We run a thin-film contract service, and our batch coaters lose most of each shift to pumping down.
We need an inline magnetron sputtering system that takes wafers in and out while its process chamber stays under vacuum.

1. Volume and cost: 30 machines a year. Aim for a factory cost of $180,000 each, with at most $20,000 of dedicated tooling.
2. Work: wafers of 125 mm diameter, 0.625 mm thick, at least 20 an hour. Nothing may touch the coated face.
3. Films: three target materials, metals or insulators, usable in any order, with a cleaning step in vacuum beforehand. Thickness within ±5% over a batch.
4. Vacuum: base pressure 1 × 10⁻⁶ mbar or better. Loading must be possible while another batch is being coated.
5. Room: 2.3 m wide and 1.2 m deep when closed, under a 2.6 m ceiling even when open for service. At most 1,600 kg. Wafers go in no higher than 1.4 m.
6. Operation: from the front, the operator must see where the batch is and whether a target is lit.
7. Service: one technician changes targets without a crane. Control electronics and fuses are reached from the front.
8. Site supplies: one 208 V three-phase isolator of 100 A, with neutral; water at 20 °C and 4 bar, 15 l/min, returned below 40 °C; dry nitrogen at 5 bar; argon at 1 bar; one 46 m³/h roughing pump on a KF40 line. Our gas analyser needs a CF40 port.
9. Safety: opening a guard or losing cooling water must cut the high voltage. No burst hose may drop a raised part or let air into the chamber.
10. Maker: a plate, sheet and vacuum-welding shop. Its longest machine table is 2 m, and it has no foundry or press tools.

---

**What governs the design**

Air loads the lid with about 100 kN. Three targets, a cleaning station and a loading station must share one straight path. Everything heavy over that path must open for one person under a 2.6 m ceiling.

**Decisions**

1. **Sputter downward onto a loose pallet.** Facing down, wafers would need clips on the coated face. Facing up, four lie in 0.8 mm pockets in a 305 mm square aluminium pallet. The price is that flakes can fall on them, so the shields above them unscrew for stripping.

2. **Load from above, through a lift that is also the lock's door.**
   - A lock at the chamber's end would fit the width. But its gate would cut the rails and the drive, so the pallet would need a second drive and a hand-over.
   - Instead, a domed lock stands on the lid, and a plate on an elevator seals its 360 mm opening from below. Two shelves on the plate exchange a finished pallet for a fresh one in one 200 mm stroke.
   - The lock holds about 60 litres. At 12.8 l/s, roughing to 0.1 mbar takes 60/12.8 × ln 10⁴ ≈ 43 s, before pipe losses.

3. **Use oil for the sealing force.**
   - Air on the plate gives 0.141 m² × 101 kPa = 14.2 kN. With weight that is about 15 kN, and the seal may need 10 kN more.
   - On 5 bar nitrogen, 25 kN needs a 252 mm bore. A 63 mm oil cylinder at 90 bar gives 28 kN.
   - It travels on 8 bar, or 2.5 kN, which cannot raise the lid. Full pressure comes only at the top, with the chamber evacuated.
   - A check valve flanged on the cylinder keeps the lock shut if a hose bursts.

4. **Set the chamber's length from the stations.** Loading and cleaning stand 1,275 mm apart, with three targets at 254 mm pitch between them. With the 356 mm carrier, overrun, sprockets and walls, the chamber becomes 1,778 × 600 × 270 mm. It fits the 2 m table, so the sealing rim is faced and grooved in one piece after welding.

5. **Weld the chamber from plate.** A solid block would weigh about 2,280 kg before milling. Walls and floor of 25.4 mm stainless 304 need about 445 kg and no casting pattern, which serves the cost aim.

6. **Check the lid between two cathodes.** The web there is 102 mm wide, or 70 mm with the seal grooves and tapped holes taken right through. It carries 254 × 0.101 = 25.7 N/mm over 575 mm, so M = 1.06 kN·m. At 31.75 mm thick that is about 90 MPa, against a proof stress near 205 MPa.

7. **Make the targets longer than the batch.** Each is 121 × 378 mm and reaches 62 mm past the wafers at both ends, slightly more than the 56 mm gap to the pallet. Scanning evens the film the other way. Earthed shields stand 2.5 mm from the live edges, too close for a discharge.

8. **Build each cathode as a copper tub.** Magnets sit inside and water runs under the floor. Target and backing plate unscrew together from below. A 10 kW DC supply serves metals and a 1.5 kW RF generator serves insulators and cleaning. A selector connects one cathode at a time. All gas enters by a rigid line at the rear wall: at the cathodes, which rise with the lid, it would need hoses, and a torn one would leak air in.

9. **Scan with dry chains.** A screw for 1,281 mm of travel would have to run dry among sputtered dust. Two stainless chains pull the carrier, driven from outside through a magnetic-fluid seal. The motor's 10 N·m on a 22.9 mm sprocket radius gives over 400 N, at about 70 mm/s. A ribbed front rail guides the carrier; the rear rail is flat, so heat growth cannot jam it.

10. **Clean at the far end.** A water-cooled RF platform rises 65 mm and lifts the pallet 19 mm off the carrier's pins, into an earthed box under the lid. A bellows seals this short lift. A check valve flanged on its cylinder holds the platform, which a burst hose would otherwise let sink.

11. **Hinge the lid and hoist it by oil.**
    - Lifting it level by 600 mm for access would take the lock's pump from 2,080 to 2,680 mm, above the ceiling. The lid tilts 45° instead.
    - The hoist pulls 2,155 mm² × 7 N/mm² = 15.1 kN. Its lever is 128 mm with the lid shut and 62 mm with it open, giving 1.93 and 0.94 kN·m. The weight is estimated to need 1.23 and 0.62 kN·m.
    - A valve on the cylinder holds the lid if a hose bursts. A 16 mm bolt then locks it open.

12. **Choose cryopumps.** Turbopumps would occupy the site's only roughing pump all the time. Cryopumps need it only after regeneration, but they also need a helium compressor, which stands apart. One serves the chamber and one the lock, each behind a gate.

13. **Hang the electronics on the doors.** Two racks swing out on the left and middle doors, held by friction stays. The fuses sit behind the right door. Five viewports and a pointer that follows the carrier show the process.

**Making thirty a year**

- Frame: steel tube, sawn, drilled in jigs, welded and powder-coated.
- Chamber and lid: milled 304. Seams are welded unbroken inside and stitched outside, so no gap is trapped. Sealing faces are cut last.
- Dome: rolled shell and spun head, polished.
- Skins, racks and shields: laser-cut and folded, with no dies.
- Cathodes: milled copper with brazed flanges; insulators milled from PTFE sheet.
- Pallets: milled on a vacuum plate. Radial slots keep them centred and free on the carrier's pins when hot.
- Bought: pumps, gates, cylinders, supplies, gauges, flow controllers, chains, bearings and the shaft seal.

**Order of assembly**

1. Weld and level the frame.
2. Weld, machine and leak-test the chamber; bolt it down.
3. Fit viewports, roughing line, throttle, main gate and pump.
4. Fit rails, carrier, drive and chains, then both lifts, then the chain covers.
5. Install gauges, gas lines, oil, air, water and power units.
6. Lower the lid with its dome, lock pump and shields; pin the hinges and hoist.
7. Fit cathodes, boxes, selector and load door.
8. Fit hood, skins, doors and racks; finish the wiring and trip every interlock.

**Check against the brief**

1. Cost: not costed, and neither is the tooling. A priced parts list with shop hours, against $180,000, and a list of jigs and fixtures, against $20,000, are due before release. Plate and sheet construction without dies, and one oil unit for three motions, serve the cost aim.
2. Rate: about 24 wafers an hour estimated; to be tested. Coated face untouched: met inside the machine, where it lies 0.175 mm below the pallet's top. For unloading, the pockets need a notch to lift a wafer by its edge or back; the model has none yet.
3. Three materials and cleaning: met. Thickness: about 4% estimated; to be tested with all gas let in at the rear wall, which may cost evenness.
4. Base pressure: to be tested. The elevator's rod slides through two O-rings and may drag in air; a bellows for 200 mm was the alternative given up. The gas load must first be summed: at 10⁻⁶ mbar the pump's 1,500 l/s carries off at most 0.0015 mbar·l/s. If the rod brings too much, it needs that bellows. Loading during coating: met.
5. Room:
   - Width 2,037 mm over the analyser port, depth 1,043 mm: met.
   - Height 2,080 mm closed and about 2,310 mm with the hood open: met.
   - Mass about 1,400 kg estimated, and nearer 1,490 kg summed by piece; to be weighed. The helium compressor is not in this mass or room; the buyer must be asked whether it may stand outside them.
   - Shelves at 1,203 and 1,263 mm: met.
6. View from the front: met, by the pointer, and by a viewport and a 10 mm hole in the shield at each target.
7. Electronics and fuses from the front: met. Target change by one person: provided for; to be tested.
8. Supplies:
   - Current 42 + 34 = 76 A: met for the machine itself. Whether the helium compressor can run on the 24 A and 3 l/min left over has to be worked out from its ratings before release.
   - Water 12 l/min. The cathodes' 10 l/min warms by 14 K at 10 kW, to 34 °C: met by calculation; flow at 4 bar to be tested.
   - Nitrogen, argon, KF40 and CF40 connections: met.
9. Safety: hood, lid and both flow switches lie in series in the high-voltage enable line. Valves on the elevator, etch lift and hoist cylinders hold after a hose burst. Both to be tested. The bay doors and screwed panels have no switches; the high-voltage parts behind them rely on closed cases and coaxial cable. That none of these can be opened or unplugged without a tool is still to be checked. The hose rule is missed in two places: a torn gas supply hose could let air in through an open flow controller; and a torn hose between a cryopump and the roughing line could let air in while the chamber is being roughed.
10. Shop limits: met for the milled, folded and welded work. The bellows' pressed leaves, the dome's spun head and the circuit boards must come from outside.

One joint is clamped too weakly. Water at 4 bar against vacuum pushes each backing plate with 0.5 N/mm² × 37,800 mm² = 18.9 kN, or 2.4 kN on each of eight M5 screws. Tightened to 2.5 N·m they clamp with only about 2.5 kN, and the plate's rim pries on them. So the joint can open at its seal. The screws are class 80, which adds strength but no clamping force. Before release the plate needs more screws, or a higher torque in threads that bear it, with the prying worked out. Every cathode is then to be pressure-tested.

**Torn hoses**

Point 9 calls for two changes that the model below doesn't have yet. Both hold up its release.

- Gas supply: run rigid tube instead of hose from the site's gas connections to the flow controllers. The three tubes' way past the cables, and how the gas shelf still comes out, have to be worked out.
- Cryopump hoses: fit a normally closed valve where each meets the roughing line, open only while the chamber's and the lock's roughing valves are shut. The valves' places and the hoses' new ways have to be worked out; the valve bank has three wired outlets to spare for them.

design.py (build123d, millimetres) builds the pieces and their assembly, and ends with product, the parts list, where each made piece names the folder of its shop programs. Its other words: bodies: what moves as one, the first standing still; joins: how the copies of a body hold; joints: a tree, each at 0 in the pose drawn; stops: copies that meet at the end of a range; loops: pins that close a linkage; couples: gears, screws, belts and cables; springs: their two ends; cables: drawn only; order: each copy with the way it comes from, and how far; show: about six seconds of the product at work; yearly: how many are made in a year; spec: the ratings, loads, sizes and flows of such a product; drives: what moves each axis; tools: tool points with their payload; harnesses: wires and cables with their ends, holds and runs, cut to length. Part 1 of 11:

FILE: design.py
"""Inline magnetron sputtering system: load lock, three cathodes and an etch station over a three-bay cabinet."""

import math
from functools import partial
from itertools import accumulate, count, pairwise

from build123d import *


X, Y, Z = Vector(1, 0, 0), Vector(0, 1, 0), Vector(0, 0, 1)
HERE, CUT, SIDES = Location(), Mode.SUBTRACT, (-1, 1)


def site(x, y, z, way=Z):
    """A place on a face; its z axis points out of the face."""
    way = way.normalized()
    across = Y if abs(way.X) > 0.9 else X
    return Plane((x, y, z), x_dir=across - way * across.dot(way), z_dir=way).location


def grid(xs, ys, zs, way=Z):
    return [site(x, y, z, way) for x in xs for y in ys for z in zs]


def circle(d, count, z=0, start=0, way=Z):
    return [Rot(0, 0, start + k * 360 / count) * site(d / 2, 0, z, way) for k in range(count)]


def pair(half, middle=0):
    return middle - half, middle + half


def numbered(name, count):
    return [f"{name}{k + 1}" for k in range(count)]


def upon(at, sites):
    """Sites of a piece, seen from the frame in which the piece lies at `at`."""
    return [at * s for s in sites]


def within(at, sites):
    """Sites of a frame, seen from the piece that lies in it at `at`."""
    return [at.inverse() * s for s in sites]


def lifted(sites, z):
    return [s * Pos(0, 0, z) for s in sites]


def behind(sites, t):
    """The same sites on the far face of a wall."""
    return [s * Pos(0, 0, -t) * Rot(180, 0, 0) for s in sites]


# ---------------------------------------------------------------- sizes
THIN, SHEET, THICK, PLATE = 1.52, 2.28, 3.04, 4.76  # sheet gauges
PITCH = {3: 0.5, 4: 0.7, 5: 0.8, 6: 1, 8: 1.25, 10: 1.5, 12: 1.75, 16: 2, 20: 2.5}
CLEAR = {3: 3.4, 4: 4.5, 5: 5.5, 6: 6.6, 8: 9, 10: 11, 12: 13.5, 16: 17.5, 20: 22}
G38, G12 = (16.66, 1.337), (20.96, 1.814)  # pipe threads, ISO 228: diameter and pitch
PILOT = 2.3  # for a 2.9 tapping screw
RIVET_HOLE = 3.3  # it leaves room for the powder coat
GROOVE = {2.62: (3.6, 2), 3.53: (4.8, 2.7), 5.33: (7, 4)}  # O-ring cord: width and depth of its groove
DOVETAIL = {3.53: (3.2, 6.35, 7.5), 5.33: (4.4, 9, 10)}  # O-ring cord: mouth, floor and cutter's entry of a groove that keeps it
COPPER_WALL, SPANNER_FLAT = 0.8, 12
SLEEVE_HOLE, COLLAR_HOLE = 10, 16  # for an insulating bush
POWER_JACK = 29  # 7-16, IEC 61169-4: for the DC, and for the RF behind the matching network
N_JACK, D_SUB = 15.88, {9: 16.3, 15: 24.7, 25: 38.4}  # IEC 61169-16, and the shells of IEC 60807-3

# Frame
BAY_PITCH, BAY_W = 609.6, 482.6
BAYS = (-BAY_PITCH, 0, BAY_PITCH)
FRAME_W, FRAME_FRONT, FRAME_TOP = 1880, 20, 889
FRAME_BACK = 985
FRAME_D, FRAME_MID = FRAME_BACK - FRAME_FRONT, (FRAME_BACK + FRAME_FRONT) / 2
TUBE_WALL, TUBE_R = 3.175, 4.76
TIE_WALL = 6.35  # the base ties carry the chamber's rear and the hoist's pull
BASE_Z, BASE_TUBE = 66, 63.5
BASE_TOP = BASE_Z + BASE_TUBE
RAIL_W, RAIL_H = 50.8, 38.1
RAIL_Z = FRAME_TOP - RAIL_H
POST_W, CORNER_W, POST_H = 127, 88.9, RAIL_Z - BASE_TOP
POST_X, CORNER_X = BAY_PITCH / 2, BAY_PITCH + (BAY_W + CORNER_W) / 2
MID_RAIL_Y = 645
BEAM_TOP, BEAM_POST_X = 1175, 600  # the beam that carries the hood's hinge
FOOT_X = 888
FLOOR_W, FLOOR_D = 600, 830
FLOOR_TOP = BASE_TOP + THICK
VENT_PITCH, VENT_FRONT = 30, -370
HALF_TURN = Pos(0, FRAME_MID, 0) * Rot(0, 0, 180) * Pos(0, -FRAME_MID, 0)
BASE_RAIL_AT = Pos(0, FRAME_FRONT + BASE_TUBE / 2, BASE_Z + BASE_TUBE / 2)
TOP_RAIL_AT = Pos(0, FRAME_FRONT + RAIL_W / 2, RAIL_Z + RAIL_H / 2)
MID_RAIL_AT = Pos(0, MID_RAIL_Y, RAIL_Z + RAIL_H / 2)
END_TIE_AT = Pos((FRAME_W - RAIL_W) / 2, FRAME_MID, RAIL_Z + RAIL_H / 2)
CHAMBER_TIE_L = MID_RAIL_Y - FRAME_FRONT - 1.5 * RAIL_W
CHAMBER_TIES = grid(pair(POST_X), [FRAME_FRONT + RAIL_W + CHAMBER_TIE_L / 2], [RAIL_Z + RAIL_H / 2])
CHAMBER_BOLTS = grid([0], pair(200), [RAIL_H / 2 - TUBE_WALL], -Z)
POSTS = grid(pair(POST_X), [FRAME_FRONT + RAIL_W / 2], [BASE_TOP + POST_H / 2])
MIDDLE_POSTS, MIDDLE_POST_H = grid(pair(POST_X), [MID_RAIL_Y], [FLOOR_TOP]), RAIL_Z - FLOOR_TOP
CORNERS = grid(pair(CORNER_X), [FRAME_FRONT + RAIL_W / 2], [BASE_TOP + POST_H / 2])

# Chamber
CHAMBER_L, CHAMBER_FRONT, WALL_TOP = 1778, 50, 1158.95
CHAMBER_D, WALL = 600, 25.4
LINE_Y, CHAMBER_BACK = CHAMBER_FRONT + CHAMBER_D / 2, CHAMBER_FRONT + CHAMBER_D
INNER_Y, BED_Z = CHAMBER_D / 2 - WALL, FRAME_TOP + WALL
RIM_T = 9.5
WALL_H = WALL_TOP - RIM_T - BED_Z
LOCK_X, ETCH_X, TARGET_PITCH = -607, 668, 254
TARGET_XS = [-135 + k * TARGET_PITCH for k in range(3)]
BED_AT = Pos(0, LINE_Y, FRAME_TOP)
FRONT_WALL_AT, REAR_WALL_AT = Pos(0, CHAMBER_FRONT, BED_Z), Pos(0, CHAMBER_BACK - WALL, BED_Z)
LEFT_WALL_AT, RIGHT_WALL_AT = grid(pair((CHAMBER_L - WALL) / 2), [LINE_Y], [BED_Z])
VIEWPORTS = grid([-596, *TARGET_XS, 673], [CHAMBER_FRONT], [1104], -Y)
VIEW_RING, VIEW_CLEAR, VIEW_RING_T, VIEW_SEAL = 46, 32, 7, 38
VIEW_GLASS, VIEW_GLASS_T, CUSHION_T = 43.5, 6, 1
GLASS_FLOAT = 0.2  # each glass lies on its O-ring, clear of the metal
VIEW_SEAT = VIEW_RING_T + CUSHION_T + VIEW_GLASS_T + GLASS_FLOAT
ELBOW_AT = site(CHAMBER_L / 2, 130, 1131)
ELBOW_D, ELBOW_WALL, ELBOW_OUT, ELBOW_BACK = 31.75, 1.6, 118, 235
LID_SWITCH_AT = site(-CHAMBER_L / 2, 215, 1062, -X)
LID_SWITCH_SCREWS = grid(pair(45), [0], [34])
LID_FLAG_AT = site(-CHAMBER_L / 2, 240, WALL_TOP + 9.5, -X)
CARD_POCKETS = grid((-831, -720), [CHAMBER_FRONT], [1016], -Y)
KF = {25: (40, 26.2, 25.4, 22), 40: (55, 41.2, 44.45, 38)}  # ISO 2861: outside, recess, tube, bore
STUB_L, KF_GAP, KF_ARM = 40, 3.9, 65
LOCK_ROUGH_PORT = site(LOCK_X, CHAMBER_BACK, 1112, Y)
ROUGH_PORT = LOCK_ROUGH_PORT * Pos(2 * KF_ARM + KF_GAP, 2 * KF_ARM + KF_GAP, 0) * Rot(0, 0, 90)
TEE_AT, TEE_TAIL = Pos(LOCK_X, CHAMBER_BACK + STUB_L + KF_GAP + KF_ARM, ROUGH_PORT.position.Z), 35
FORELINE_D, FORELINE_WALL, FORELINE_R, FORELINE_STUB = KF[40][2], 2.1, 88.9, STUB_L + WALL
FORELINE_OUT = site(LOCK_X, FRAME_BACK + 25, 730, Y)
REGEN_PORTS = [site(LOCK_X + s * FORELINE_D / 2, TEE_AT.position.Y, z, X * s) for s, z in zip(SIDES, (918, 868))]
GAUGE_PORTS = grid((0, 250), [CHAMBER_BACK], [990], Y)
GAS_PORT = site(125, CHAMBER_BACK, 960, Y)
FLOOR_EYES = grid((-330, 520), pair(240), [WALL])  # for lifting eyes
CATCH_PAN = (760, 440, 85)
CF_D, CF_T, CF_PCD, CF_RECESS, CF_KNIFE, CF_GAP = 69.85, 12.7, 58.7, 48.3, 41.9, 0.7  # CF40, ISO 3669
CF_FLANK = ((CF_KNIFE / 2, -0.65), (CF_RECESS / 2, -1.8, 0.8))

# Cabinet skin
SKIN_Z, UPRIGHT_W, END_X = 124, 101.6, 982
END_IN = CORNER_X - CORNER_W / 2 + (POST_W - UPRIGHT_W) / 2
UPRIGHT_SCREW_ZS = (142, 879)
CAP_X, CAP_W = CHAMBER_L / 2 + 1, 105
CAP_PATH = [(1005, 0), (1005, 145), (55, 145), (-25, 57), (-25, 0)]
CAP_Z = FRAME_TOP + THIN
STOP_BUTTON_AT = site(CAP_X + CAP_W, 260, 995, X)
CAP_SCREWS = grid([922], pair(350, FRAME_MID), [RAIL_Z], -Z)
STRIP_NOSE, STRIP_ANGLE, STRIP_L = -33, 50, 126
STRIP_AT = Pos(0, STRIP_NOSE, FRAME_TOP)
STRIP_FACE = Rot(STRIP_ANGLE, 0, 0)
SLOT_XS, SLOT_V, SLOT_W = (-778, 849), 56, 5
STRIP_TICKS = {  # by their height on the strip: the stations' edges, and where each scan starts and ends
    24: pair(95, LOCK_X - 13) + pair(95, ETCH_X + 35),
    40: [x - 95 for x in TARGET_XS + [TARGET_XS[2] + TARGET_PITCH]],
    68: [-540, 785] + [x - 140 for x in TARGET_XS + [TARGET_XS[2] + TARGET_PITCH]],
    106: [edge for x in TARGET_XS for edge in pair(60, x)],
}
STRIP_BUTTONS = upon(STRIP_FACE, grid([-871], (46, 76, 104), [0]))
STRIP_TOGGLES = upon(STRIP_FACE, grid([863], [48], [0]))
STRIP_SCREWS = grid(pair(740) + pair(160), [34], [RAIL_Z], -Z)
POINTER_AT, POINTER_W, POINTER_T, CORD_DEPTH = STRIP_FACE * Pos(0, SLOT_V, -SHEET), 16, 9.5, 5
POINTER_SECTION = [(s * (POINTER_W / 2 - inset), rise - POINTER_T - 0.5) for s in SIDES for inset, rise in ((1.5, 0), (0, 1.5), (0, POINTER_T))[::s]]
DECK_AT = Pos(0, CHAMBER_BACK + 2, FRAME_TOP)
DECK_D = FRAME_BACK - RAIL_W - CHAMBER_BACK - 2
*HELIUM_COUPLINGS, HEAD_GLAND_AT = [site(x, y, FRAME_TOP + SHEET) for x, y in ((-408, 850), (-372, 850), (-408, 905))]
REAR_COVER_AT = Pos(0, FRAME_BACK, FRAME_TOP + SHEET)
REAR_COVER_SCREWS = grid(pair(BEAM_POST_X), [FRAME_BACK + THIN], [1040], Y)
REAR_PANELS = grid(BAYS, [FRAME_BACK], [484], Y)
REAR_PANEL_SCREWS = grid(pair(200), pair(386), [THIN])

# Bay doors: x along the hinge, y into the bay from the door's face, z up from the hinge
DOOR_W, DOOR_H, HINGE_Z = 478, 648, 197
DOOR_TILT, DOOR_SWING = (24, 20, 0), (85, 85, 75)
LEAF_T, LEAF_W, KNUCKLE = 1.2, 20, 5
HINGE_Y, DOOR_GAP = SHEET + LEAF_T - KNUCKLE / 2, KNUCKLE / 2 + 0.3
BAY_ATS = grid(BAYS, [FRAME_FRONT], [HINGE_Z])
DOOR_ATS = [at * Pos(0, HINGE_Y, 0) * Rot(tilt, 0, 0) * Pos(0, -HINGE_Y, 0) for at, tilt in zip(BAY_ATS, DOOR_TILT)]
SILL_Y = SHEET + LEAF_T
SILL_SCREWS = grid((0, *pair(168)), [SILL_Y], [-55], -Y)
KICK_RIVETS = grid((-210, -126, -42, 42, 126, 210), [0], [-11], -Y)
LATCHES = grid(pair(197), [0], [622], -Y)
LATCH_BOLT_Y, LATCH_THROW = 12, 9
PULL_SPAN = 76.2
DOOR_PULL = site(0, 0, 620, -Y)
WINDOW_W, WINDOW_ZS = 428, (22, 548)
WINDOW_OPENING = (280, WINDOW_ZS[1] - WINDOW_ZS[0] - 50, 25, (0, sum(WINDOW_ZS) / 2))  # in the door behind it
TRIMMER_PORTS, TRIMMER_PORT_D = [site(-38, -3, 480, -Y), site(-170, -3, 98, -Y)], 22  # for a screwdriver
RACK_SCREWS = [grid(pair(203), [0], zs, -Y) for zs in ((105, 455), (335, 575))]
ANGLE_BACK, ANGLE_H, ANGLE_LEG = 42, 640, 20
ANGLE_MID = 329
ANGLES = [Pos(s * BAY_W / 2, 0, ANGLE_MID) * Rot(0, 90 - 90 * s, 0) for s in SIDES]
ANGLE_SCREWS = grid([-SHEET], [22], pair(200), -X)
STAY_R, STAY_W, STAY_SLOT, STAY_END = 160, 32, 10.4, 22.5  # each rack's friction stay: the arc, and its slot's end from the upright
STAY_PIN_L, STAY_WASHER_T, STAY_ARM_T, STAY_ARM_YS = 25, 2, 12.7, (40, 190)
STAY_SPRING_FREE, STAY_SPRING_FITTED = 25, STAY_PIN_L - THICK - 2 * STAY_WASHER_T  # 56 N/mm: 390 N on two nylon faces brake the door with about 30 N m
STAY_ARC_AT = Pos((THICK - BAY_W) / 2, HINGE_Y, 0)
STAY_PIN = Pos(STAY_PIN_L - STAY_WASHER_T - BAY_W / 2, HINGE_Y, 0) * Rot(-STAY_END - DOOR_SWING[0], 0, 0) * site(0, 0, STAY_R, -X)
DOOR_STOP_W, DOOR_STOP_H, DOOR_STOP_ZS = 14, 60, pair(160)  # tabs of the rack angles
QUADRANT_R, QUADRANT_X, QUADRANT_T, QUADRANT_RIB = 150, 175, 7.94, 520
CATCH_T, CATCH_ZS, HOOK_W = 15.88, (160, 195), 22
QUADRANT_STOPS = [Pos(0, RAIL_W + CATCH_T / 2, 0) * Rot(0, 0, 90 - 90 * s) for s in SIDES]
EYE_X = 12.2  # from a shoulder screw's seat to the middle of the eye on it
DAMPER_FOOT, DAMPER_HEAD = (Vector(QUADRANT_X + QUADRANT_T + EYE_X, y, z) for y, z in ((RAIL_W + CATCH_T / 2, 45), (16, 300)))
DAMPER_L, DAMPER_STROKE, DAMPER_MOUTH = 353, 100, 175

# Racks on the left and middle doors
RACK_W, RACK_FOOT, PANEL_Y, PANEL_SLOPE = 432, 40, 28, 16
RACK_IN = RACK_W - 2 * THIN
ANALOG_TOP, ANALOG_DEEP, ANALOG_D, ANALOG_STEP = 640, 250, 200, -65
COMPUTER_TOP, COMPUTER_D, KEY_PANEL_D = 606, 233, 211
ANALOG_PANEL = Pos(0, PANEL_Y, ANALOG_TOP) * Rot(-PANEL_SLOPE, 0, 0)
KEY_PANEL = Pos(0, PANEL_Y, COMPUTER_TOP) * Rot(-PANEL_SLOPE, 0, 0)
LEDGE, LEDGE_XS, KEYBOARD_XS = 12.7, (8, 208), (30, 120)
KEY_RELIEF = 3
ANALOG_VS, KEY_VS = (11, 165), (11, 200)  # the two ledges under each panel
ANALOG_SCREWS = grid(pair(LEDGE_XS[1]), ANALOG_VS, [SHEET])
ANALOG_TOGGLES = grid((-35, -5, 25), (50, 82, 114, 142), [SHEET]) + grid([-165], [195], [SHEET]) + grid([-110], [120], [SHEET])
ANALOG_KNOBS = grid((72, 105, 138, 171), [42], [SHEET]) + [site(135, 132, SHEET)]
ANALOG_METERS = grid((88, 180), [132], [SHEET])
SOCKET_PLATE = site(52, ANALOG_D, 505, Y)  # on the rear faces, y runs down
SOCKET_PLATE_SIZE = (206, 80)
SOCKETS = grid((-86, -30, 3, 84), [-21], [0]) + grid((-68, -24, 10), [20], [0])
SOCKET_BLANKS = grid((-57, 41), [-21], [0])
SOCKET_SCREWS, OVAL_SCREWS = grid(pair(11.5), pair(11.5), [2.5]), grid([0], pair(17), [2.5])
RATING_PLATE, RACK_RATING = (120, 40, 1), site(-141, ANALOG_DEEP, 538, Y)
COUPLE_JACK = site(70, 24, 0)
GAUGE_PLATE = site(-128, ANALOG_DEEP, 431, Y)
GAUGE_PLATE_SIZE = (38, 122)
GAUGE_SOCKET, TEST_JACKS = site(0, -37, 0), grid([0], (3, 23, 43), [0])
RIBBON_AT = site(ANALOG_STEP, 226, 408, X)
RIBBON_SHROUD, RIBBON_SCREWS = 72, grid([0], pair(42), [2.5])  # IEC 60603-13, 2 x 25: the plug is 68 long
INLET_AT = site(ANALOG_STEP, 226, 268, X)
COMPUTER_RIBBON_AT = site(95, COMPUTER_D, 522, Y) * Rot(0, 0, 90)
COMPUTER_INLET_AT, INLET_HOLE = site(170, COMPUTER_D, 160, Y), (27.5, 20, 3)  # IEC 60320 C14
ACCESS_PLATE, ACCESS_SCREWS = site(68, ANALOG_D, 393, Y), grid(pair(29), pair(39), [THIN])
FAN_AT = site(35, ANALOG_D, 203, Y)
FAN_SCREWS = grid(pair(52.5), pair(52.5), [4])
FAN_LEAD = site(-54, 37, 0, -Z)
ANALOG_BOARD, ANALOG_BOARD_SIZE = site(-RACK_W / 2, 110, 330, X) * Rot(0, 0, -90), (290, 132)
PROCESSOR_BOARD, PROCESSOR_BOARD_SIZE = site(39, COMPUTER_D, 380, -Y), (233, 160)
LOGIC_SUPPLY_AT = site(0, COMPUTER_D - THIN, 160, -Y)
ANALOG_SUPPLY_AT = site(-RACK_IN / 2, 125, 105, X)
LOGIC_SUPPLY_SCREWS = grid(pair(75), [0], [-THIN], -Z)
STANDOFF_H, BOARD_T = 12, 1.6
KEY_PITCH = 19.05
KEY_FIELDS = [((121, 156.5), ["gggggg", "bbbbbk", "bbbbcc", "bbbbcc"]), ((73, 68), ["kkk", "kkk", "kkr"]), ((169, 59.5), ["ccc", "ccc", "ccc", "ccc", "ggg"])]
KEY_COLOURS = {"g": ("Grey key", "#9a9588"), "b": ("Blue key", "#1f5590"), "k": ("Black key", "#18181a"), "c": ("Cream key", "#ece3c4"), "r": ("Red key", "#d0281e")}
WELL_AT, WELL_SIZE = Pos(-108, 67.5, -14), (185, 102, 14)
WELL_TOGGLES, KEY_SWITCH_AT, POWER_LAMP_AT = grid((-3, 54), [17], [THIN]), site(54, -20.5, THIN), site(-3, -21.5, THIN)

# Right bay, from its hinge
GAS_PANEL_AT, GAS_PANEL_H = site(0, ANGLE_BACK - 2 * SHEET, 594, -Y), 110
GAS_PANEL_SCREWS = grid(pair(229), pair(38), [0])
GAS_TOGGLES = grid((-182, -154, -126), (-37, -5, 27), [0]) + grid((126, 154, 182), [0], [0])
GAS_WINDOW = (140, 64)
POWER_BOX_AT, POWER_BOX_H, POWER_BOX_D = Pos(0, 85, 285), 133, 185
POWER_FACE = site(0, 0, 0, -Y)
BIG_FUSES = grid([-103 + 33.5 * k for k in range(5)], (24, 67, 110), [0])
BIG_FUSE_SCREWS = [site(s * 10.5, s * 14.5, 3) for s in SIDES]
FUSE_FIELD = ["fffo", "ffoo", "fffo", "ffoo"]  # holders and plugged holes
SMALL_FUSES, FUSE_PLUGS = ([site(97 + 25.4 * i, 113 - 30 * j, 0) for j, row in enumerate(FUSE_FIELD) for i, c in enumerate(row) if c == kind] for kind in "fo")
POWER_BUTTONS = [s * Rot(0, 0, 90) for s in grid([72], (56, 97), [0])]
BREAKER_AT = site(-170, 64, 0)
BREAKER_SCREWS = grid((-22, 0, 22), pair(26), [3])
BUTTON_HOLE, FUSE_HOLE, FUSE_FLAT = (22, 17, 1), 12.2, 5.5
BOX_RATING = site(-150, 85, POWER_BOX_H + 3)
POWER_PULLS = [site(-170, 118, 0), site(203, 78, 0) * Rot(0, 0, 90)]
POWER_BOX_SCREWS = grid(pair(200), [40], [-SHEET], -Z)
POWER_LID_SCREWS = grid(pair(204), (20, 165), [POWER_BOX_H + 3])
DIN_RAIL_AT, DIN_RAIL_L, DIN_RAIL_SCREWS = Pos(130, 100, THIN), 150, grid(pair(37.5), [0], [1])
CONTACTOR_AT, CONTACTOR_SCREWS = Pos(-60, 147, THIN), [site(s * 51, s * 22, 3) for s in SIDES]
FUSE_BLADE, FUSE_REACH = 6, 50  # a large holder's two blades: off its axis, and behind the panel
BUS_BAR = (146, 12.7)
BUS_BARS = [Pos(at.position.X, FUSE_REACH, at.position.Y - FUSE_BLADE - 0.4) for at in BIG_FUSES[6:9]]
MAINS_GLAND_AT, FEED_ENTRY_AT, CORD_ENTRY_AT = site(-165, 150, 0, -Z), site(-53, 92, 0, -Z), site(125, 165, 0, -Z)
MAINS_D, FEED_DS, CORD_DS = 22.5, (8, 9.6, 8, 8), (6.1, 7, 6.3, 7.7, 6.1)  # the cables that they grip
FEED_ENTRY, CORD_ENTRY = (128, 26), (100, 18)  # cut-outs
BRACKET_X, BRACKET_H, BRACKET_D = 275, 160, 220
BRACKETS = [Pos(s * BRACKET_X, RAIL_W + BRACKET_D / 2, POWER_BOX_AT.position.Z - SHEET + BRACKET_H / 2) * Rot(0, -90 * s, 0) for s in SIDES]
BRACKET_SCREWS = grid(pair(50), [SHEET - BRACKET_D / 2], [17], Y)
SHELF_POST = 50
GAS_SHELF_AT = Pos(0, 190, POWER_BOX_AT.position.Z - SHEET + BRACKET_H + SHELF_POST)
SHELF_SCREWS = grid(pair(226), pair(65), [THICK])
GAS_YS = (-45, 0, 45)
FLOW_CONTROLLERS, GAS_VALVES = grid([-150], GAS_YS, [THICK]), grid([-25], GAS_YS, [THICK])
FLOW_L, GAS_VALVE_L, WELD_GLAND_L, GAS_INLET_L, GAS_AXIS = 124, 58, 28, 23.7, 12.7
GAS_TUBE, GAS_WALL, GAS_BEND = 6.35, 0.9, 19
GAS_LANE_X, GAS_LANE_Y, LINE_PITCH = 250, 297, 26  # the line to the chamber, and the two places in its clip
LINE_CLIP_AT = site(POST_X - RAIL_W / 2, MID_RAIL_Y, HINGE_Z + GAS_SHELF_AT.position.Z + THICK + GAS_AXIS + LINE_PITCH / 2, -X)
FLOW_SCREWS = [site(s * 34.5, s * 9, -THICK, -Z) for s in SIDES]  # MFC foot
FLOW_SOCKET = site(44, 0, 70, X) * Rot(0, 0, 90)
GAS_VALVE_SCREWS = [site(s * 9, s * 9, -THICK, -Z) for s in SIDES]

# Services on the bay floors
OIL_UNIT_AT = Pos(-620, 730, FLOOR_TOP)
OIL_UNIT_SCREWS = [site(215 * s, 120 * s, 3) for s in SIDES]
OIL_VALVE_XS = (65, 115, 165)
OIL_SOCKETS = grid((-150, -90), [-200], [120], -Y)  # motor, valves
OIL_PORTS = [grid([x], [45 * s], (243, 217), Y * s) for x, s in zip(OIL_VALVE_XS, (-1, -1, 1))]
SUPPLIES = grid(pair(125, BAY_PITCH), [685], [FLOOR_TOP])
SUPPLY_SCREWS = [site(102 * s, 200 * s, 3) for s in SIDES]
SUPPLY_INLET, SUPPLY_CONTROL, SUPPLY_OUTPUT = site(-45, -238, 170, -Y), site(45, -226, 60, -Y), site(0, 232, 380, Y)
SUPPLY_CORD = site(0, 238, 28, Y)
WATER_MANIFOLDS, MANIFOLD = grid((-60, 10), [850], [FLOOR_TOP]), (50.8, 130, 44.45)
MANIFOLD_SCREWS = [site(18 * s, -20 + 35 * s, MANIFOLD[2] - 7) for s in SIDES]
MANIFOLD_MAIN = site(0, MANIFOLD[1] / 2, 26, Y)
MANIFOLD_BRANCHES = grid([0], (-35, 15), [MANIFOLD[2]])  # cathodes, etch platform
AIR_BANK_AT = Pos(0, 700, FLOOR_TOP)
AIR_BANK_SCREWS = grid(pair(105), [0], [18])
AIR_SOCKET = site(-121, 0, 14, -X)
AIR_VALVE_XS = [19 * (k - 4.5) for k in range(10)]
AIR_PORTS, AIR_INLET = [grid([x], (-15, 5), [55]) for x in AIR_VALVE_XS], site(115, 20, 12, X)

PALLET, PALLET_T, PALLET_Z = 304.8, 6.35, 1078
WAFER, WAFER_T, WAFER_FLAT, POCKET_DEPTH = 125, 0.625, 42.5, 0.8
WAFERS = grid(pair(64), pair(64), [PALLET_T - POCKET_DEPTH])
CARRIER_L, CARRIER_W, CARRIER_T, PIN_H = 356, 500, 12.7, 22
CARRIER_AT = Pos(TARGET_XS[0], LINE_Y, PALLET_Z - PIN_H)
CARRIER_PINS = grid(pair(142.5), pair(100), [0])
PIN_SLOT, PIN_SLOT_TRAVEL, PIN_SLOT_DEPTH, PIN_LEAD = 6.2, 3, 5, 1.4  # radial: the pallet stays centred and free up to 360 K over the carrier
PIN_SLOTS = [at * Rot(0, 0, math.degrees(math.atan2(at.position.Y, at.position.X))) for at in CARRIER_PINS]
PALLET_CHAMFER = 1
CARRIER_WINDOW, EAR_X, EAR_YS = 318, 135, ((84, 136), (90, 110))  # the pins stand on ears that reach into the window, left and right
POST_NOTCH = (153, 26)  # the carrier's left edge clears the shelves' posts: from its middle, and wide
ROLLER_D, ROLLER_W, ROLLER_X = 16, 11, 120
TRACK_W, TRACK_H, TRACK_L = 25.4, 19.05, 1700
VEE_ROLLERS, PLAIN_ROLLERS = (grid(pair(ROLLER_X), [s * CARRIER_W / 2], [-CARRIER_T / 2], Y * s) for s in SIDES)
ROLLER_GAP, VEE, VEE_TOP, VEE_RELIEF = 0.6, 2, 1.5, 0.5  # the groove's depth, and the rib's crest over and its lands under the rollers' rims
VEE_Y = INNER_Y - ROLLER_GAP - (TRACK_W + CARRIER_W + ROLLER_W) / 2
TRACK_TOP = PALLET_Z - PIN_H - CARRIER_T / 2 - ROLLER_D / 2
TRACKS = [Pos(0, LINE_Y + s * (INNER_Y - TRACK_W / 2), TRACK_TOP - TRACK_H / 2) * Rot(90 + 90 * s, 0, 0) for s in SIDES]
TRACK_SCREWS = grid(range(-780, 781, 520), [TRACK_W / 2 - 7], [0], Y)
OVERRUN, STOP_REACH, STOP_Y = 3, 16, 2  # past each end station; from a roller's axis to the stop screw's; off the track's middle
TRACK_STOP_XS = (LOCK_X - OVERRUN - ROLLER_X - STOP_REACH, ETCH_X + OVERRUN + ROLLER_X + STOP_REACH)
VEE_XS = (TRACK_STOP_XS[0] + 9, TRACK_STOP_XS[1] - 9)
SCAN_SENSORS = grid((LOCK_X - ROLLER_X, ETCH_X + ROLLER_X), [CHAMBER_BACK], [TRACK_TOP + ROLLER_D / 2], Y)
CHAIN_COVER_L, CHAIN_COVER_PATH, CHAIN_COVER_TAB = 1190, [(0, 28), (0, 0), (72, 0), (110, -24)], 80  # the path: off the wall, and high
CHAIN_COVERS = [Pos(195, LINE_Y + s * INNER_Y, 1083.5) * Rot(0, 0, 90 + 90 * s) for s in SIDES]
CHAIN_COVER_SCREWS = grid(pair(400), [THIN], [17], Y)
TO_LOCK, TO_ETCH = LOCK_X - TARGET_XS[0], ETCH_X - TARGET_XS[0]
SCAN = (TO_LOCK - OVERRUN, TO_ETCH + OVERRUN)
SHAFT_X, SHAFT_Z, SHAFT_D = 835, 1098, 15
CHAIN_PITCH, CHAIN_LINKS, TEETH, CHAIN_Y = 9.525, 364, 15, 217.5  # ISO 606 06B-1
SPROCKET_R = CHAIN_PITCH / 2 / math.sin(math.pi / TEETH)
CHAIN_SPAN = (CHAIN_LINKS - TEETH) / 2 * CHAIN_PITCH
CHAIN_LUGS = grid([0], pair(CHAIN_Y), [0])
LUG_SLOT = 9.2
IDLERS = [site(SHAFT_X - CHAIN_SPAN, LINE_Y + s * INNER_Y, SHAFT_Z, Y * -s) for s in SIDES]
IDLER_HUB, IDLER_BORE, IDLER_L, IDLER_THROW = 20, 25, 60, 5
IDLER_BOLT = site(0, IDLER_THROW, IDLER_L)
COVER_AT, COVER_T, COVER_SPIGOT = site(SHAFT_X, CHAMBER_FRONT, SHAFT_Z, -Y), 6.35, 40
COVER_SCREWS = circle(62, 6, COVER_T, 30)
FEEDTHROUGH_PORT = site(SHAFT_X, CHAMBER_BACK, SHAFT_Z, Y)
SHAFT_YS = (CHAMBER_FRONT + 11, CHAMBER_BACK - 50)
SHAFT_TURN = Rot(0, 0, -4 * 360 / TEETH)  # the set screws look up
PORT_L, PORT_BORE, BEARING_W = 74, 28, 9
COUPLING_ZS, DRUM_Z, MOTOR_Z = (-49.5, 94.5), 115, 140  # from the rear wall's outside to both couplings, the cord drum and the gearmotor's face
CORD_Y = CHAMBER_BACK + DRUM_Z
CORD_AT = (STRIP_AT * POINTER_AT * Pos(0, 0, -CORD_DEPTH)).position  # the cord's line behind the strip
GUIDE_D, GUIDE_WALL, GUIDE_BEND, GUIDE_X, GUIDE_Z = 6.35, 1.2, 19, CAP_X + 40, 1005
GUIDE_WAY = [CORD_AT + X * (CAP_X - 0.5), CORD_AT + X * GUIDE_X, Vector(GUIDE_X, CORD_Y, GUIDE_Z), *(Vector(SHAFT_X + SPROCKET_R, CORD_Y, z) for z in (GUIDE_Z, SHAFT_Z - 58))]
CORD_REEL_AT = site(-CAP_X, CORD_AT.Y, CORD_AT.Z, X)
MOTOR_SCREWS = circle(45, 4, MOTOR_Z - PLATE, 45, -Z)
MOTOR_BRACKET_SCREWS = grid(pair(18), [85], [PLATE])

# Lifts, from the chamber's underside
ELEVATOR_AT, ETCH_AT = Pos(LOCK_X, LINE_Y, FRAME_TOP), Pos(ETCH_X, LINE_Y, FRAME_TOP)
ELEVATOR_STROKE, ETCH_STROKE = 200, 65
SEAL_RESERVE = 5  # the seal plate meets the lid before the piston meets its head
ROD_D, GLAND_H, BUSH_D, BUSH_L = 38.1, 70, 44.45, 38.1
GLAND_SCREWS = circle(84, 4, -12.7, 45, -Z)
ROD_SEAL_ZS = (-10, -22)
COLUMN_D, COLUMN_X, COLUMN_BUSH, COLUMN_FLATS = 25.4, 80, 31.75, 22
COLUMN_THREAD, ROD_THREAD = 44, 28
ROD_SPIGOT, ROD_DOWELS = (20, 12), grid(pair(13), [0], [0], -Z)
ELEVATOR_COLUMN, ETCH_COLUMN, STUD_L = 320, 298, 16
ELEVATOR_HEAD, ETCH_HEAD, CROSSHEAD_T, RAM_PLATE_T = -79, -256, 25.4, 25.4
RAM_TURN = {"Elevator": HERE, "Etch": Rot(0, 0, 90)}  # the ports face the oil unit
RAM_SCREWS = grid(pair(32), pair(32), [RAM_PLATE_T])
LOCK_OPENING, LOCK_CORNER, SEAL_PLATE, SEAL_PLATE_T = 360, 40, 394, 25.4
SHELF_PITCH, SHELF_T, NEST_DEPTH, NEST = 60, 9.53, 3, (PALLET + 2, PALLET + 2, 8)
SHELF_SEATS = [level * SHELF_PITCH - NEST_DEPTH for level in (1, 2)]
FINGER_NOTCHES, FINGER_REACH = [pair(40, x) for x in pair(75)], 128
SHELF_POSTS = grid([-167], pair(110), [0])
PIN_LANE, NEST_LEAD, SHELF_WINDOW = 18, 2, (220, 130, 12)
PLATFORM, PLATFORM_T, PLATFORM_TOP = (240, 270), 19.05, 143
ETCH_RING_D, ETCH_RING_T, ETCH_FLANGE_T, BELLOWS_FOOT_T = 127, 7.94, 12.7, 6.35
ETCH_FLANGE_Z = PLATFORM_TOP - PLATFORM_T - ETCH_RING_T - ETCH_FLANGE_T
PLATFORM_SCREWS, PLATFORM_SEAT = circle(104, 4, 0, 45), 6.5
BELLOWS_SCREWS = circle(146, 4, BELLOWS_FOOT_T, 45)
PLATFORM_PINS = grid(pair(110), [0], [0])
GUARD, GUARD_GAP = 308, 4  # the earthed sheet under the lifted pallet, and its room to the carrier's ears
ETCH_SHIELD_GAP, ETCH_SHIELD_SCREWS = 3, grid([0], pair(140), [THIN])  # the dark space round the cold pallet
ETCH_WATER, ETCH_TUBE, STEM_BORE, STEM_THREAD = grid(pair(7), [0], [0]), 6.35, 28, (36, 1.5)
STEM_NUT, STEM_SHOULDER, STEM_FLATS = (46, 7), 13, 34  # the lock nut's flats and height; where the thread ends over the box; the stem's own flats
STEM_BUSH, STEM_BUSH_FLOAT = (27.8, 20.8), 0.2  # outside and bore; its least end play
FEED_W, FEED_YS, FEED_H, FEED_ROOM = 76.2, (-25.4, 31.75), 108, (25, 90)  # the box under the etch stem, from its foot
FEED_JACK, FEED_HOSE_Z, FEED_BACK = site(0, FEED_YS[1], 77, Y), 46, 9.5
FEED_SCREWS = grid(pair(33), [FEED_YS[0] - THIN], [sum(FEED_ROOM) / 2], -Y)

# Lid
LID_RIM, LID_T = 19.05, 31.75
LID_TOP = WALL_TOP + LID_RIM
LID_AT = Pos(0, LINE_Y, LID_TOP)
LID_SEAL_AT, LID_SEAL = Pos(0, LINE_Y, WALL_TOP), (CHAMBER_L - WALL, CHAMBER_D - WALL, 20)
LID_STEP = (CHAMBER_L - 2 * WALL - 4, 2 * INNER_Y - 4, 8)
LID_EYES = grid((-315, 535), pair(150), [0])  # for lifting eyes
DUCT_AT, DUCT_BORE, DUCT_SEAL = Pos(LOCK_X, 594.5, LID_TOP - LID_T - 0.1), 22, 30  # the lock is roughed through the lid
LID_PIVOT, LID_SWING = Vector(0, 682, 1170), 45
ARM_T, ARM_H, LUG_T, PIVOT_PIN = 31.75, 45, 19.05, 20
HINGE_FLOAT = (-1.5, 0.5)  # the pins' travel in the arms' slots: the lid lies on its seal, and the vacuum draws it down to the rim
HOIST_STROKE, HOIST_FLOAT = 83, pair(1.5)  # with the lid down and the piston at its head, the fork is set so that its pin stands free in the lever's slot
LUG_X = ARM_T / 2 + 0.25 + LUG_T / 2
FORK_W = 2 * LUG_X + LUG_T
PIN_GRIP, PIN_L = FORK_W + 0.25, 94
LID_ARMS, HOIST_X = grid((-835, 760), [LID_PIVOT.Y], [LID_PIVOT.Z]), -293
LEVER_AT, LEVER_L = Pos(HOIST_X, LID_PIVOT.Y, LID_PIVOT.Z), 130
LEVER_SCREWS = grid([0], (-78, -106, -134), [LID_TOP - LID_PIVOT.Z + ARM_H])
ARM_SCREWS = LEVER_SCREWS[::2]
BOLT_D, BOLT_THROW, BOLT_THREAD, BOLT_HOUSING, BOLT_HOLE = 16, 16, (24, 2), 36, 17.5
BOLT_POINT = (Y * 70).rotate(Axis.X, -15)  # from the left hinge's pin
BOLT_AT = LID_ARMS[0] * site(*(BOLT_POINT - X * FORK_W / 2), -X)
HOIST_FOOT, HOIST_HEAD = Vector(HOIST_X, 880, 720), LEVER_AT.position + Y * LEVER_L
HOIST_L = (HOIST_HEAD - HOIST_FOOT).length
NETWORK_AT = Pos(680, 320, LID_TOP)
NETWORK_SCREWS = [site(100 * s, 190 * s, 3) for s in SIDES]
NETWORK_JACKS, NETWORK_CONTROL = grid(pair(60), [192], [120], Y), site(0, 184, 60, Y)
SELECTOR_AT = Pos(300, CHAMBER_BACK + 6.35, 1400)
SELECTOR_RF, SELECTOR_DC, SELECTOR_ETCH, SELECTOR_CONTROL = site(352, 52, 42, X), site(90, 70, -12, -Z), site(290, 70, -12, -Z), site(40, 70, -6, -Z)
SELECTOR_STRUTS = grid((126, 600), [CHAMBER_BACK], [WALL_TOP + 1], Y)
STRUT_FOOT_SCREWS, STRUT_HEAD_SCREWS = grid(pair(9), [-9], [6.35]), grid([0], [-300], [6.35])

# Cathodes, from the middle of the lid's opening
CATHODES = grid(TARGET_XS, [LINE_Y], [LID_TOP])
TARGET, TARGET_T, TARGET_CHAMFER, DARK_SPACE = (121, 378, 14), 6.35, 1, 2.5
TARGET_HOLE = (TARGET[0] + 2 * DARK_SPACE, TARGET[1] + 2 * DARK_SPACE, TARGET[2] + DARK_SPACE)
BACKING, BACKING_T, WATER_SEAL = (147, 398, 10), 9.53, (104, 366, 16)
BACKING_SCREWS = grid(pair(67), pair(58) + pair(174), [DARK_SPACE - BACKING_T], -Z)
CATHODE_HOLE = (BACKING[0] + 2 * DARK_SPACE, BACKING[1] + 2 * DARK_SPACE, BACKING[2] + DARK_SPACE)
CATHODE_SEAL = (161, 414, 17)
FLANGE, FLANGE_T, INSULATOR_T = (200, 470, 6), 6.35, 6.35
FLANGE_TOP, TUB_Z, TUB_FLOOR = INSULATOR_T + FLANGE_T, BACKING_T - LID_T, 12
CATHODE_SCREWS = grid(pair(90), (-110, 0, 110), [FLANGE_TOP]) + grid([0], pair(221), [FLANGE_TOP])
SHIELD_AT, SHIELD, SHIELD_H = site(0, 0, -LID_T, -Z), (204, 412), 51
SHIELD_SCREWS = grid(pair(88), pair(160), [SHEET])
ETCH_SHIELD_AT = Pos(ETCH_X, LINE_Y, LID_TOP) * SHIELD_AT
FLANGE_PULLS = [s * Rot(0, 0, 90) for s in grid(pair(91), pair(176), [FLANGE_TOP])]
YOKE, YOKE_Z, YOKE_T = (138, 404, 2), 17, 12.7
YOKE_TOP = YOKE_Z + YOKE_T
YOKE_PULLS = [s * Rot(0, 0, 90) for s in grid(pair(62), pair(112), [YOKE_TOP])]
FLANGE_PULL_SPAN, YOKE_PULL_SPAN = 88.9, 63.5
MAGNET_W, MAGNET_H = 7, 27
YOKE_SCREWS = grid(pair(56.25), pair(55), [YOKE_TOP])
WATER_X, WATER_Y, WATER_Z = 18, -164, 49
RISERS = grid(pair(WATER_X), [WATER_Y], [TUB_Z + 5])
RISER_BORE, RISER_SOCKET, RISER_SPIGOT, RISER_RELIEF = 8, 15, 7, 2  # the block plugs onto the risers over O-rings, and bears on their shoulders only
RISER_SHOULDER = WATER_Z - 12 - RISERS[0].position.Z
WATER_SCREW = site(0, WATER_Y - 5, WATER_Z + 6)
BOX_W, BOX_YS, BOX_H = 216, (-240, 280), 70
BULKHEADS = grid((-86, -55), [BOX_YS[1] - THIN], [40], -Y)
RF_PORT, RF_PORT_D = site(57, BOX_YS[1], 36, Y), 44
BOX_LATCH = site(0, BOX_YS[0], 32, -Y)
BOX_LATCH_SCREWS = grid([0], (-14, -6), [1.5])
CLAMP_BARS = grid([TARGET_XS[0] + (k - 0.5) * TARGET_PITCH for k in range(4)], [LINE_Y], [LID_TOP + THIN])
CLAMP_SCREWS = grid([0], (-220, -95, 0, 95, 220), [19.05])

# Load lock, from the middle of the dome's foot
DOME_AT = Pos(LOCK_X, LINE_Y, LID_TOP)
DOME_R, SHELL_TOP, KNUCKLE_R, CROWN_R = 264, 193, 50, 528
KNUCKLE_ANGLE = math.degrees(math.asin((DOME_R - KNUCKLE_R) / (CROWN_R - KNUCKLE_R)))
CROWN_Z = SHELL_TOP - (CROWN_R - KNUCKLE_R) * math.cos(math.radians(KNUCKLE_ANGLE))
DOME_FLANGE_D, DOME_FLANGE_ZS = 266.7, (270, 314.5)

GAUGE_WELL, *DOME_BOSSES = [Pos(0, 0, CROWN_Z) * Rot(0, 0, turn) * Rot(0, lean, 0) * Pos(0, 0, CROWN_R) for lean, turn in ((21, 180), (18, -12), (20.5, 4), (23, -22))]
WELL_D, WELL_BORE, WELL_L, WELL_THREAD, BOSS_D, BOSS_L = 57.15, 50.4, 108, (52, 1.5), 19.05, 16
VENT_TUBE_AT, VENT_TUBE_D, VENT_TUBE_L = site(-168, 56, 263, Z.rotate(Axis.Y, -36)), 31.75, 92
MOUTH_W, MOUTH_ZS, MOUTH_Y, MOUTH_T = 340, (24, 132), -288, 15.88
MOUTH = (MOUTH_W, MOUTH_ZS[1] - MOUTH_ZS[0], 7, (0, sum(MOUTH_ZS) / 2))
LOAD_DOOR_W, LOAD_DOOR_H, LOAD_DOOR_T, LOAD_DOOR_MID = 385, 149, 15.88, 81.5
LOAD_DOOR_AT = site(0, MOUTH_Y - LOAD_DOOR_T, LOAD_DOOR_MID, -Y)
LOAD_PIVOT = Vector(0, MOUTH_Y - 22, -2)
LOAD_SEAL_AT, LOAD_SEAL = site(0, sum(MOUTH_ZS) / 2 - LOAD_DOOR_MID, -LOAD_DOOR_T, -Z), (MOUTH_W + 18, 126, 16)
RING_D, RING_CLEAR, RING_T, PANE_D, PANE_T = 149, 98, 9.53, 115, 8
PANE_SEAT, PANE_SEAL = CUSHION_T + PANE_T + GLASS_FLOAT, 106
RING_SCREWS = circle(131, 6, RING_T)
LOAD_PULL_SCREWS = grid(pair(76), [57], [4])
LOAD_ARM_X, LOAD_ARM_W, LOAD_ARM_T = 157, 19.05, 12.7
LOAD_ARMS = grid(pair(LOAD_ARM_X), [LOAD_PIVOT.Y], [LOAD_PIVOT.Z])
LOAD_ARM_BACK = MOUTH_Y - LOAD_DOOR_T - LOAD_PIVOT.Y
LOAD_ARM_SCREWS = grid([0], [LOAD_ARM_BACK - LOAD_ARM_T], (21, 72), -Y)
PIVOT_BLOCK_L, PIVOT_BLOCK_R, LOAD_PIN, DOOR_FLOAT = 56, 4, 6, 1
HEEL_L = 16.5  # the stop's lever: 100 N on the open door's edge put 550 N on each pin
PIVOT_BLOCKS = grid(pair(LOAD_ARM_X - (LOAD_ARM_W + PIVOT_BLOCK_L) / 2 - 0.2), [LOAD_PIVOT.Y], [LOAD_PIVOT.Z])
PIVOT_BLOCK_SCREWS = grid(pair(17), [-6], [-8], -Y)
DOOR_SWITCH_AT = site(198, MOUTH_Y + MOUTH_T / 2, 88, X)
DOOR_SWITCH_SCREWS = grid([0], pair(46), [12])

# Cryopumps and gates: 6-inch ASA, eight bolts on 241.3 that straddle the centre lines
PUMP_D, PUMP_FLANGE, PUMP_FLANGE_T, PUMP_BORE = 203.2, 279.4, 30, 194
PUMP_VESSEL, PUMP_H = 345, 525
GATE_W, GATE_T, GATE_YS, BONNET_Y, GATE_STROKE = 254, 62, (-142, 165), 340, 205
PUMP_BOLTS, GATE_SCREWS = (circle(241.3, 8, z, 22.5, way) for z, way in ((GATE_T + PUMP_FLANGE_T, Z), (0, -Z)))
NECK_AT, NECK_L, NECK_FLANGE_T = Pos(0, 440, FRAME_TOP), 112, 18
THROTTLE_AT, THROTTLE_BOSS, THROTTLE_FLAT = site(136, 0, -46, X), 50.8, 4
THROTTLE_SCREWS = grid(pair(19), [0], [8])
VANE_SCREWS = grid(pair(40), [0], [THROTTLE_AT.position.Z + SHEET])

# Hood, from its lower left front corner
HOOD_AT, HOOD_W, HOOD_H, HOOD_BREAK, HOOD_SLOPE = Pos(-338, 55, LID_TOP), 1198, 407, 246, 150
HOOD_D, HOOD_SWING = FRAME_BACK - HOOD_AT.position.Y, 55  # clear of the raised lid, short of going over centre, and with its handles in reach
BUFFER_T = 4  # rubber under the front edge
HOOD_PATH = [(HOOD_D, 2), (HOOD_D, HOOD_H), (HOOD_SLOPE, HOOD_H), (0, HOOD_BREAK), (0, BUFFER_T)]
POD_XS, POD_SILL, POD_BROW, POD_BACK = (148, 482), (0, 248.2), (-46, 530), (425, 503)
POD_X = sum(POD_XS) / 2
POD_WEB = Pos(0, HOOD_BREAK) * Rot(0, 0, math.degrees(math.atan2(HOOD_H - HOOD_BREAK, HOOD_SLOPE))) * Pos(12, 0)  # it ties both slopes behind the sill
POD_PATH = [(POD_BACK[0], HOOD_H - SHEET), POD_BACK, POD_BROW, POD_SILL]
POD_LEAN = math.degrees(math.atan2(-POD_BROW[0], POD_BROW[1] - POD_SILL[1]))
POD_FALL = math.degrees(math.atan2(POD_BROW[1] - POD_BACK[1], POD_BACK[0] - POD_BROW[0]))
SCREEN_AT = Pos(POD_X, *POD_SILL) * Rot(90 + POD_LEAN, 0, 0) * Pos(0, 139, 0)
SCREEN_BEZEL, SCREEN_HOLE = (308, 256), (270, 214)
SCREEN_SCREWS = grid(pair(148), pair(90), [-SHEET], -Z)
TUNER_AT, TUNER_BEZEL, TUNER_HOLE = site(318.5, 0, 173, -Y), (501, 127), (461, 84)
TUNER_PANEL, TUNER_PANEL_T = (482.6, 88.1), 3.5  # IEC 60297, 19 inch, 2U
TUNER_FRAME, TUNER_FRAME_HOLE, TUNER_FRAME_T = (486, 112, 3), (450, 84, 3), 7.94
TUNER_SCREWS = grid(pair(232.55), pair(38.1), [-SHEET - TUNER_FRAME_T - TUNER_PANEL_T], -Z)
TUNER_BEZEL_SCREWS = grid(pair(246.5), [0], [-SHEET], -Z)
BEZEL_T = 9.53
CRADLE_AT = Pos(POD_X, 215, 262)
CRADLE_SCREWS = [site(s * (POD_XS[1] - POD_XS[0]) / 2, y, 110, X * s) for s in SIDES for y in (-40, 130)]
MONITOR_SCREWS = [site(100 * s, 100 * s, 0, -Z) for s in SIDES]
HOOD_PULLS = [s * Rot(0, 0, 90) for s in grid((19, HOOD_W - 24), [0], [57], -Y)]
GAUGE_BOX_AT = Pos(POD_X - 10, *POD_BROW) * Rot(-POD_FALL, 0, 0) * Pos(0, 30, 0)
GAUGE_BOX_SCREWS = grid(pair(90), [120], [-SHEET], -Z)
READOUT_AT = Pos(71, HOOD_SLOPE + 3, HOOD_H)
READOUT_SCREWS = grid(pair(28), [50], [-SHEET], -Z)
HOOD_SWITCH_AT = site(HOOD_W, 24, 52, X)
HOOD_SWITCH_SCREWS = grid([0], pair(9), [4])
HOOD_MAGNET_AT = HOOD_AT * Pos(HOOD_W - 14, HOOD_SWITCH_AT.position.Y, 0)
HOOD_LEAF_T, HOOD_LEAF_W, HOOD_LEAF_SLOT, HOOD_KNUCKLE = 1.5, 30, 8, 7
HOOD_PIVOT = Vector(HOOD_AT.position.X + HOOD_W / 2, FRAME_BACK + HOOD_KNUCKLE / 2, LID_TOP - 1)
HOOD_HINGE_AT = Pos(HOOD_PIVOT) * Rot(0, 0, 180)
HOOD_HINGE_XS = [-480 + 320 * k for k in range(4)]
BEAM_SCREWS, HOOD_SCREWS = (grid(HOOD_HINGE_XS, [HOOD_KNUCKLE / 2 - HOOD_LEAF_T], [z], -Y) for z in pair(19))
STRUT_XS, STRUT_L, STRUT_STROKE, RIB_T = (-180, 720), 424, 120, 9.53
STRUT_HEAD = Vector(0, 835, 1250)
STRUT_OPEN = HOOD_PIVOT + (STRUT_HEAD - HOOD_PIVOT).rotate(Axis.X, -HOOD_SWING)
STRUT_FOOT = STRUT_OPEN - Z.rotate(Axis.X, -15) * STRUT_L  # under 55 N at the handles lift the hood, it rises by itself from about 30 degrees, and 50 N pull it down

# What holds and earths the wiring. A cable tie goes through two of the four holes at its site.
TIE_HOLE, TIE_SPAN, MOUNT_H = 5.5, 16, 6
LANE_XS, LANE_YS = (-255, -170, 0, 170, 255), (400, 580, 750)  # ties on each bay's floor
LACING_BARS = [site(BAYS[bay], FRAME_BACK - RAIL_W, z, -Y) for bay, z in ((1, 400), (1, 700), (2, 760))]
LACING_TIES, LACING_EARTH = grid(range(-200, 201, 100), [0], [0]), site(50, 0, 0)
DECK_OPENINGS = [(110, 150, 15, (HOIST_X, 185)), (250, 236, 15, (-555, 140)), (520, 200, 15, (110, 150)), (310, 140, 15, (585, 180))]  # hoist, foreline, hoses, coaxes
DECK_TIES = grid((-730, -380, -200, 450, 680), [686], [FRAME_TOP + SHEET])
RIB_TIES = grid([0], [95], [50], X) + grid([0], [122], [220], X)
RACK_TIES = [site(122, ANALOG_D, 110, Y), site(-25, ANALOG_D, 90, Y), site(-95, ANALOG_DEEP, 340, Y)]
BRACKET_TIE = site(0, -60, 0, -Z)
TIE_MOUNTS = {
    "Chamber tie-2": [site(POST_X, 400, RAIL_Z, -Z) * Rot(0, 0, 90)],
    "Middle rail-1": [at * Rot(0, 0, 90) for at in grid((600, 195), [MID_RAIL_Y], [RAIL_Z], -Z)],
    "Lid-1": [site(-400, 625, LID_TOP) * Rot(0, 0, 90)],
    "Hood-1": [at * Rot(0, 0, 90) for at in grid((-120, 60), [560], [LID_TOP + HOOD_H - SHEET], -Z) + [site(-100, 760, LID_TOP + HOOD_H)]] + [site(-300, FRAME_BACK, 1240, Y)],
}
RIBBON_W, RIBBON_T, CLIP_BASE = 63.5, 1, 2
RACK_CLIPS = [site(175, ANALOG_D, 90, Y), site(COMPUTER_RIBBON_AT.position.X, COMPUTER_D, 90, Y)]
FLOOR_CLIPS = [site(bay + clip.position.X, 267.5, FLOOR_TOP) for bay, clip in zip(BAYS, RACK_CLIPS)]
GROMMET_HOLE, GROMMET_BORE = 20, 14
CAP_GROMMET = site(960, STOP_BUTTON_AT.position.Y, CAP_Z - THIN / 2)
STRIP_GROMMET = site(CAP_X + THIN / 2, 32, 912, X)
COVER_GROMMET = site(1 + THIN / 2 - CHAMBER_L / 2, 730, 1055, -X)
POD_GROMMET = GAUGE_BOX_AT * Pos(-100, 400, -SHEET / 2)
ANALOG_EARTH, COMPUTER_EARTH = site(-140, ANALOG_DEEP - THIN, 200, -Y), site(170, COMPUTER_D - THIN, 100, -Y)
HOOD_EARTH, STRUT_EARTH = site(140, 520, LID_TOP + HOOD_H - SHEET, -Z), site(0, -120, 0, -Z)
BOX_EARTH, LID_EARTH = site(24, BOX_YS[1] - THIN, 58, -Y), site(-45, 255, 0)  # the strap in each cathode's box
TAG_T = 1  # a ring tag under a screw's head
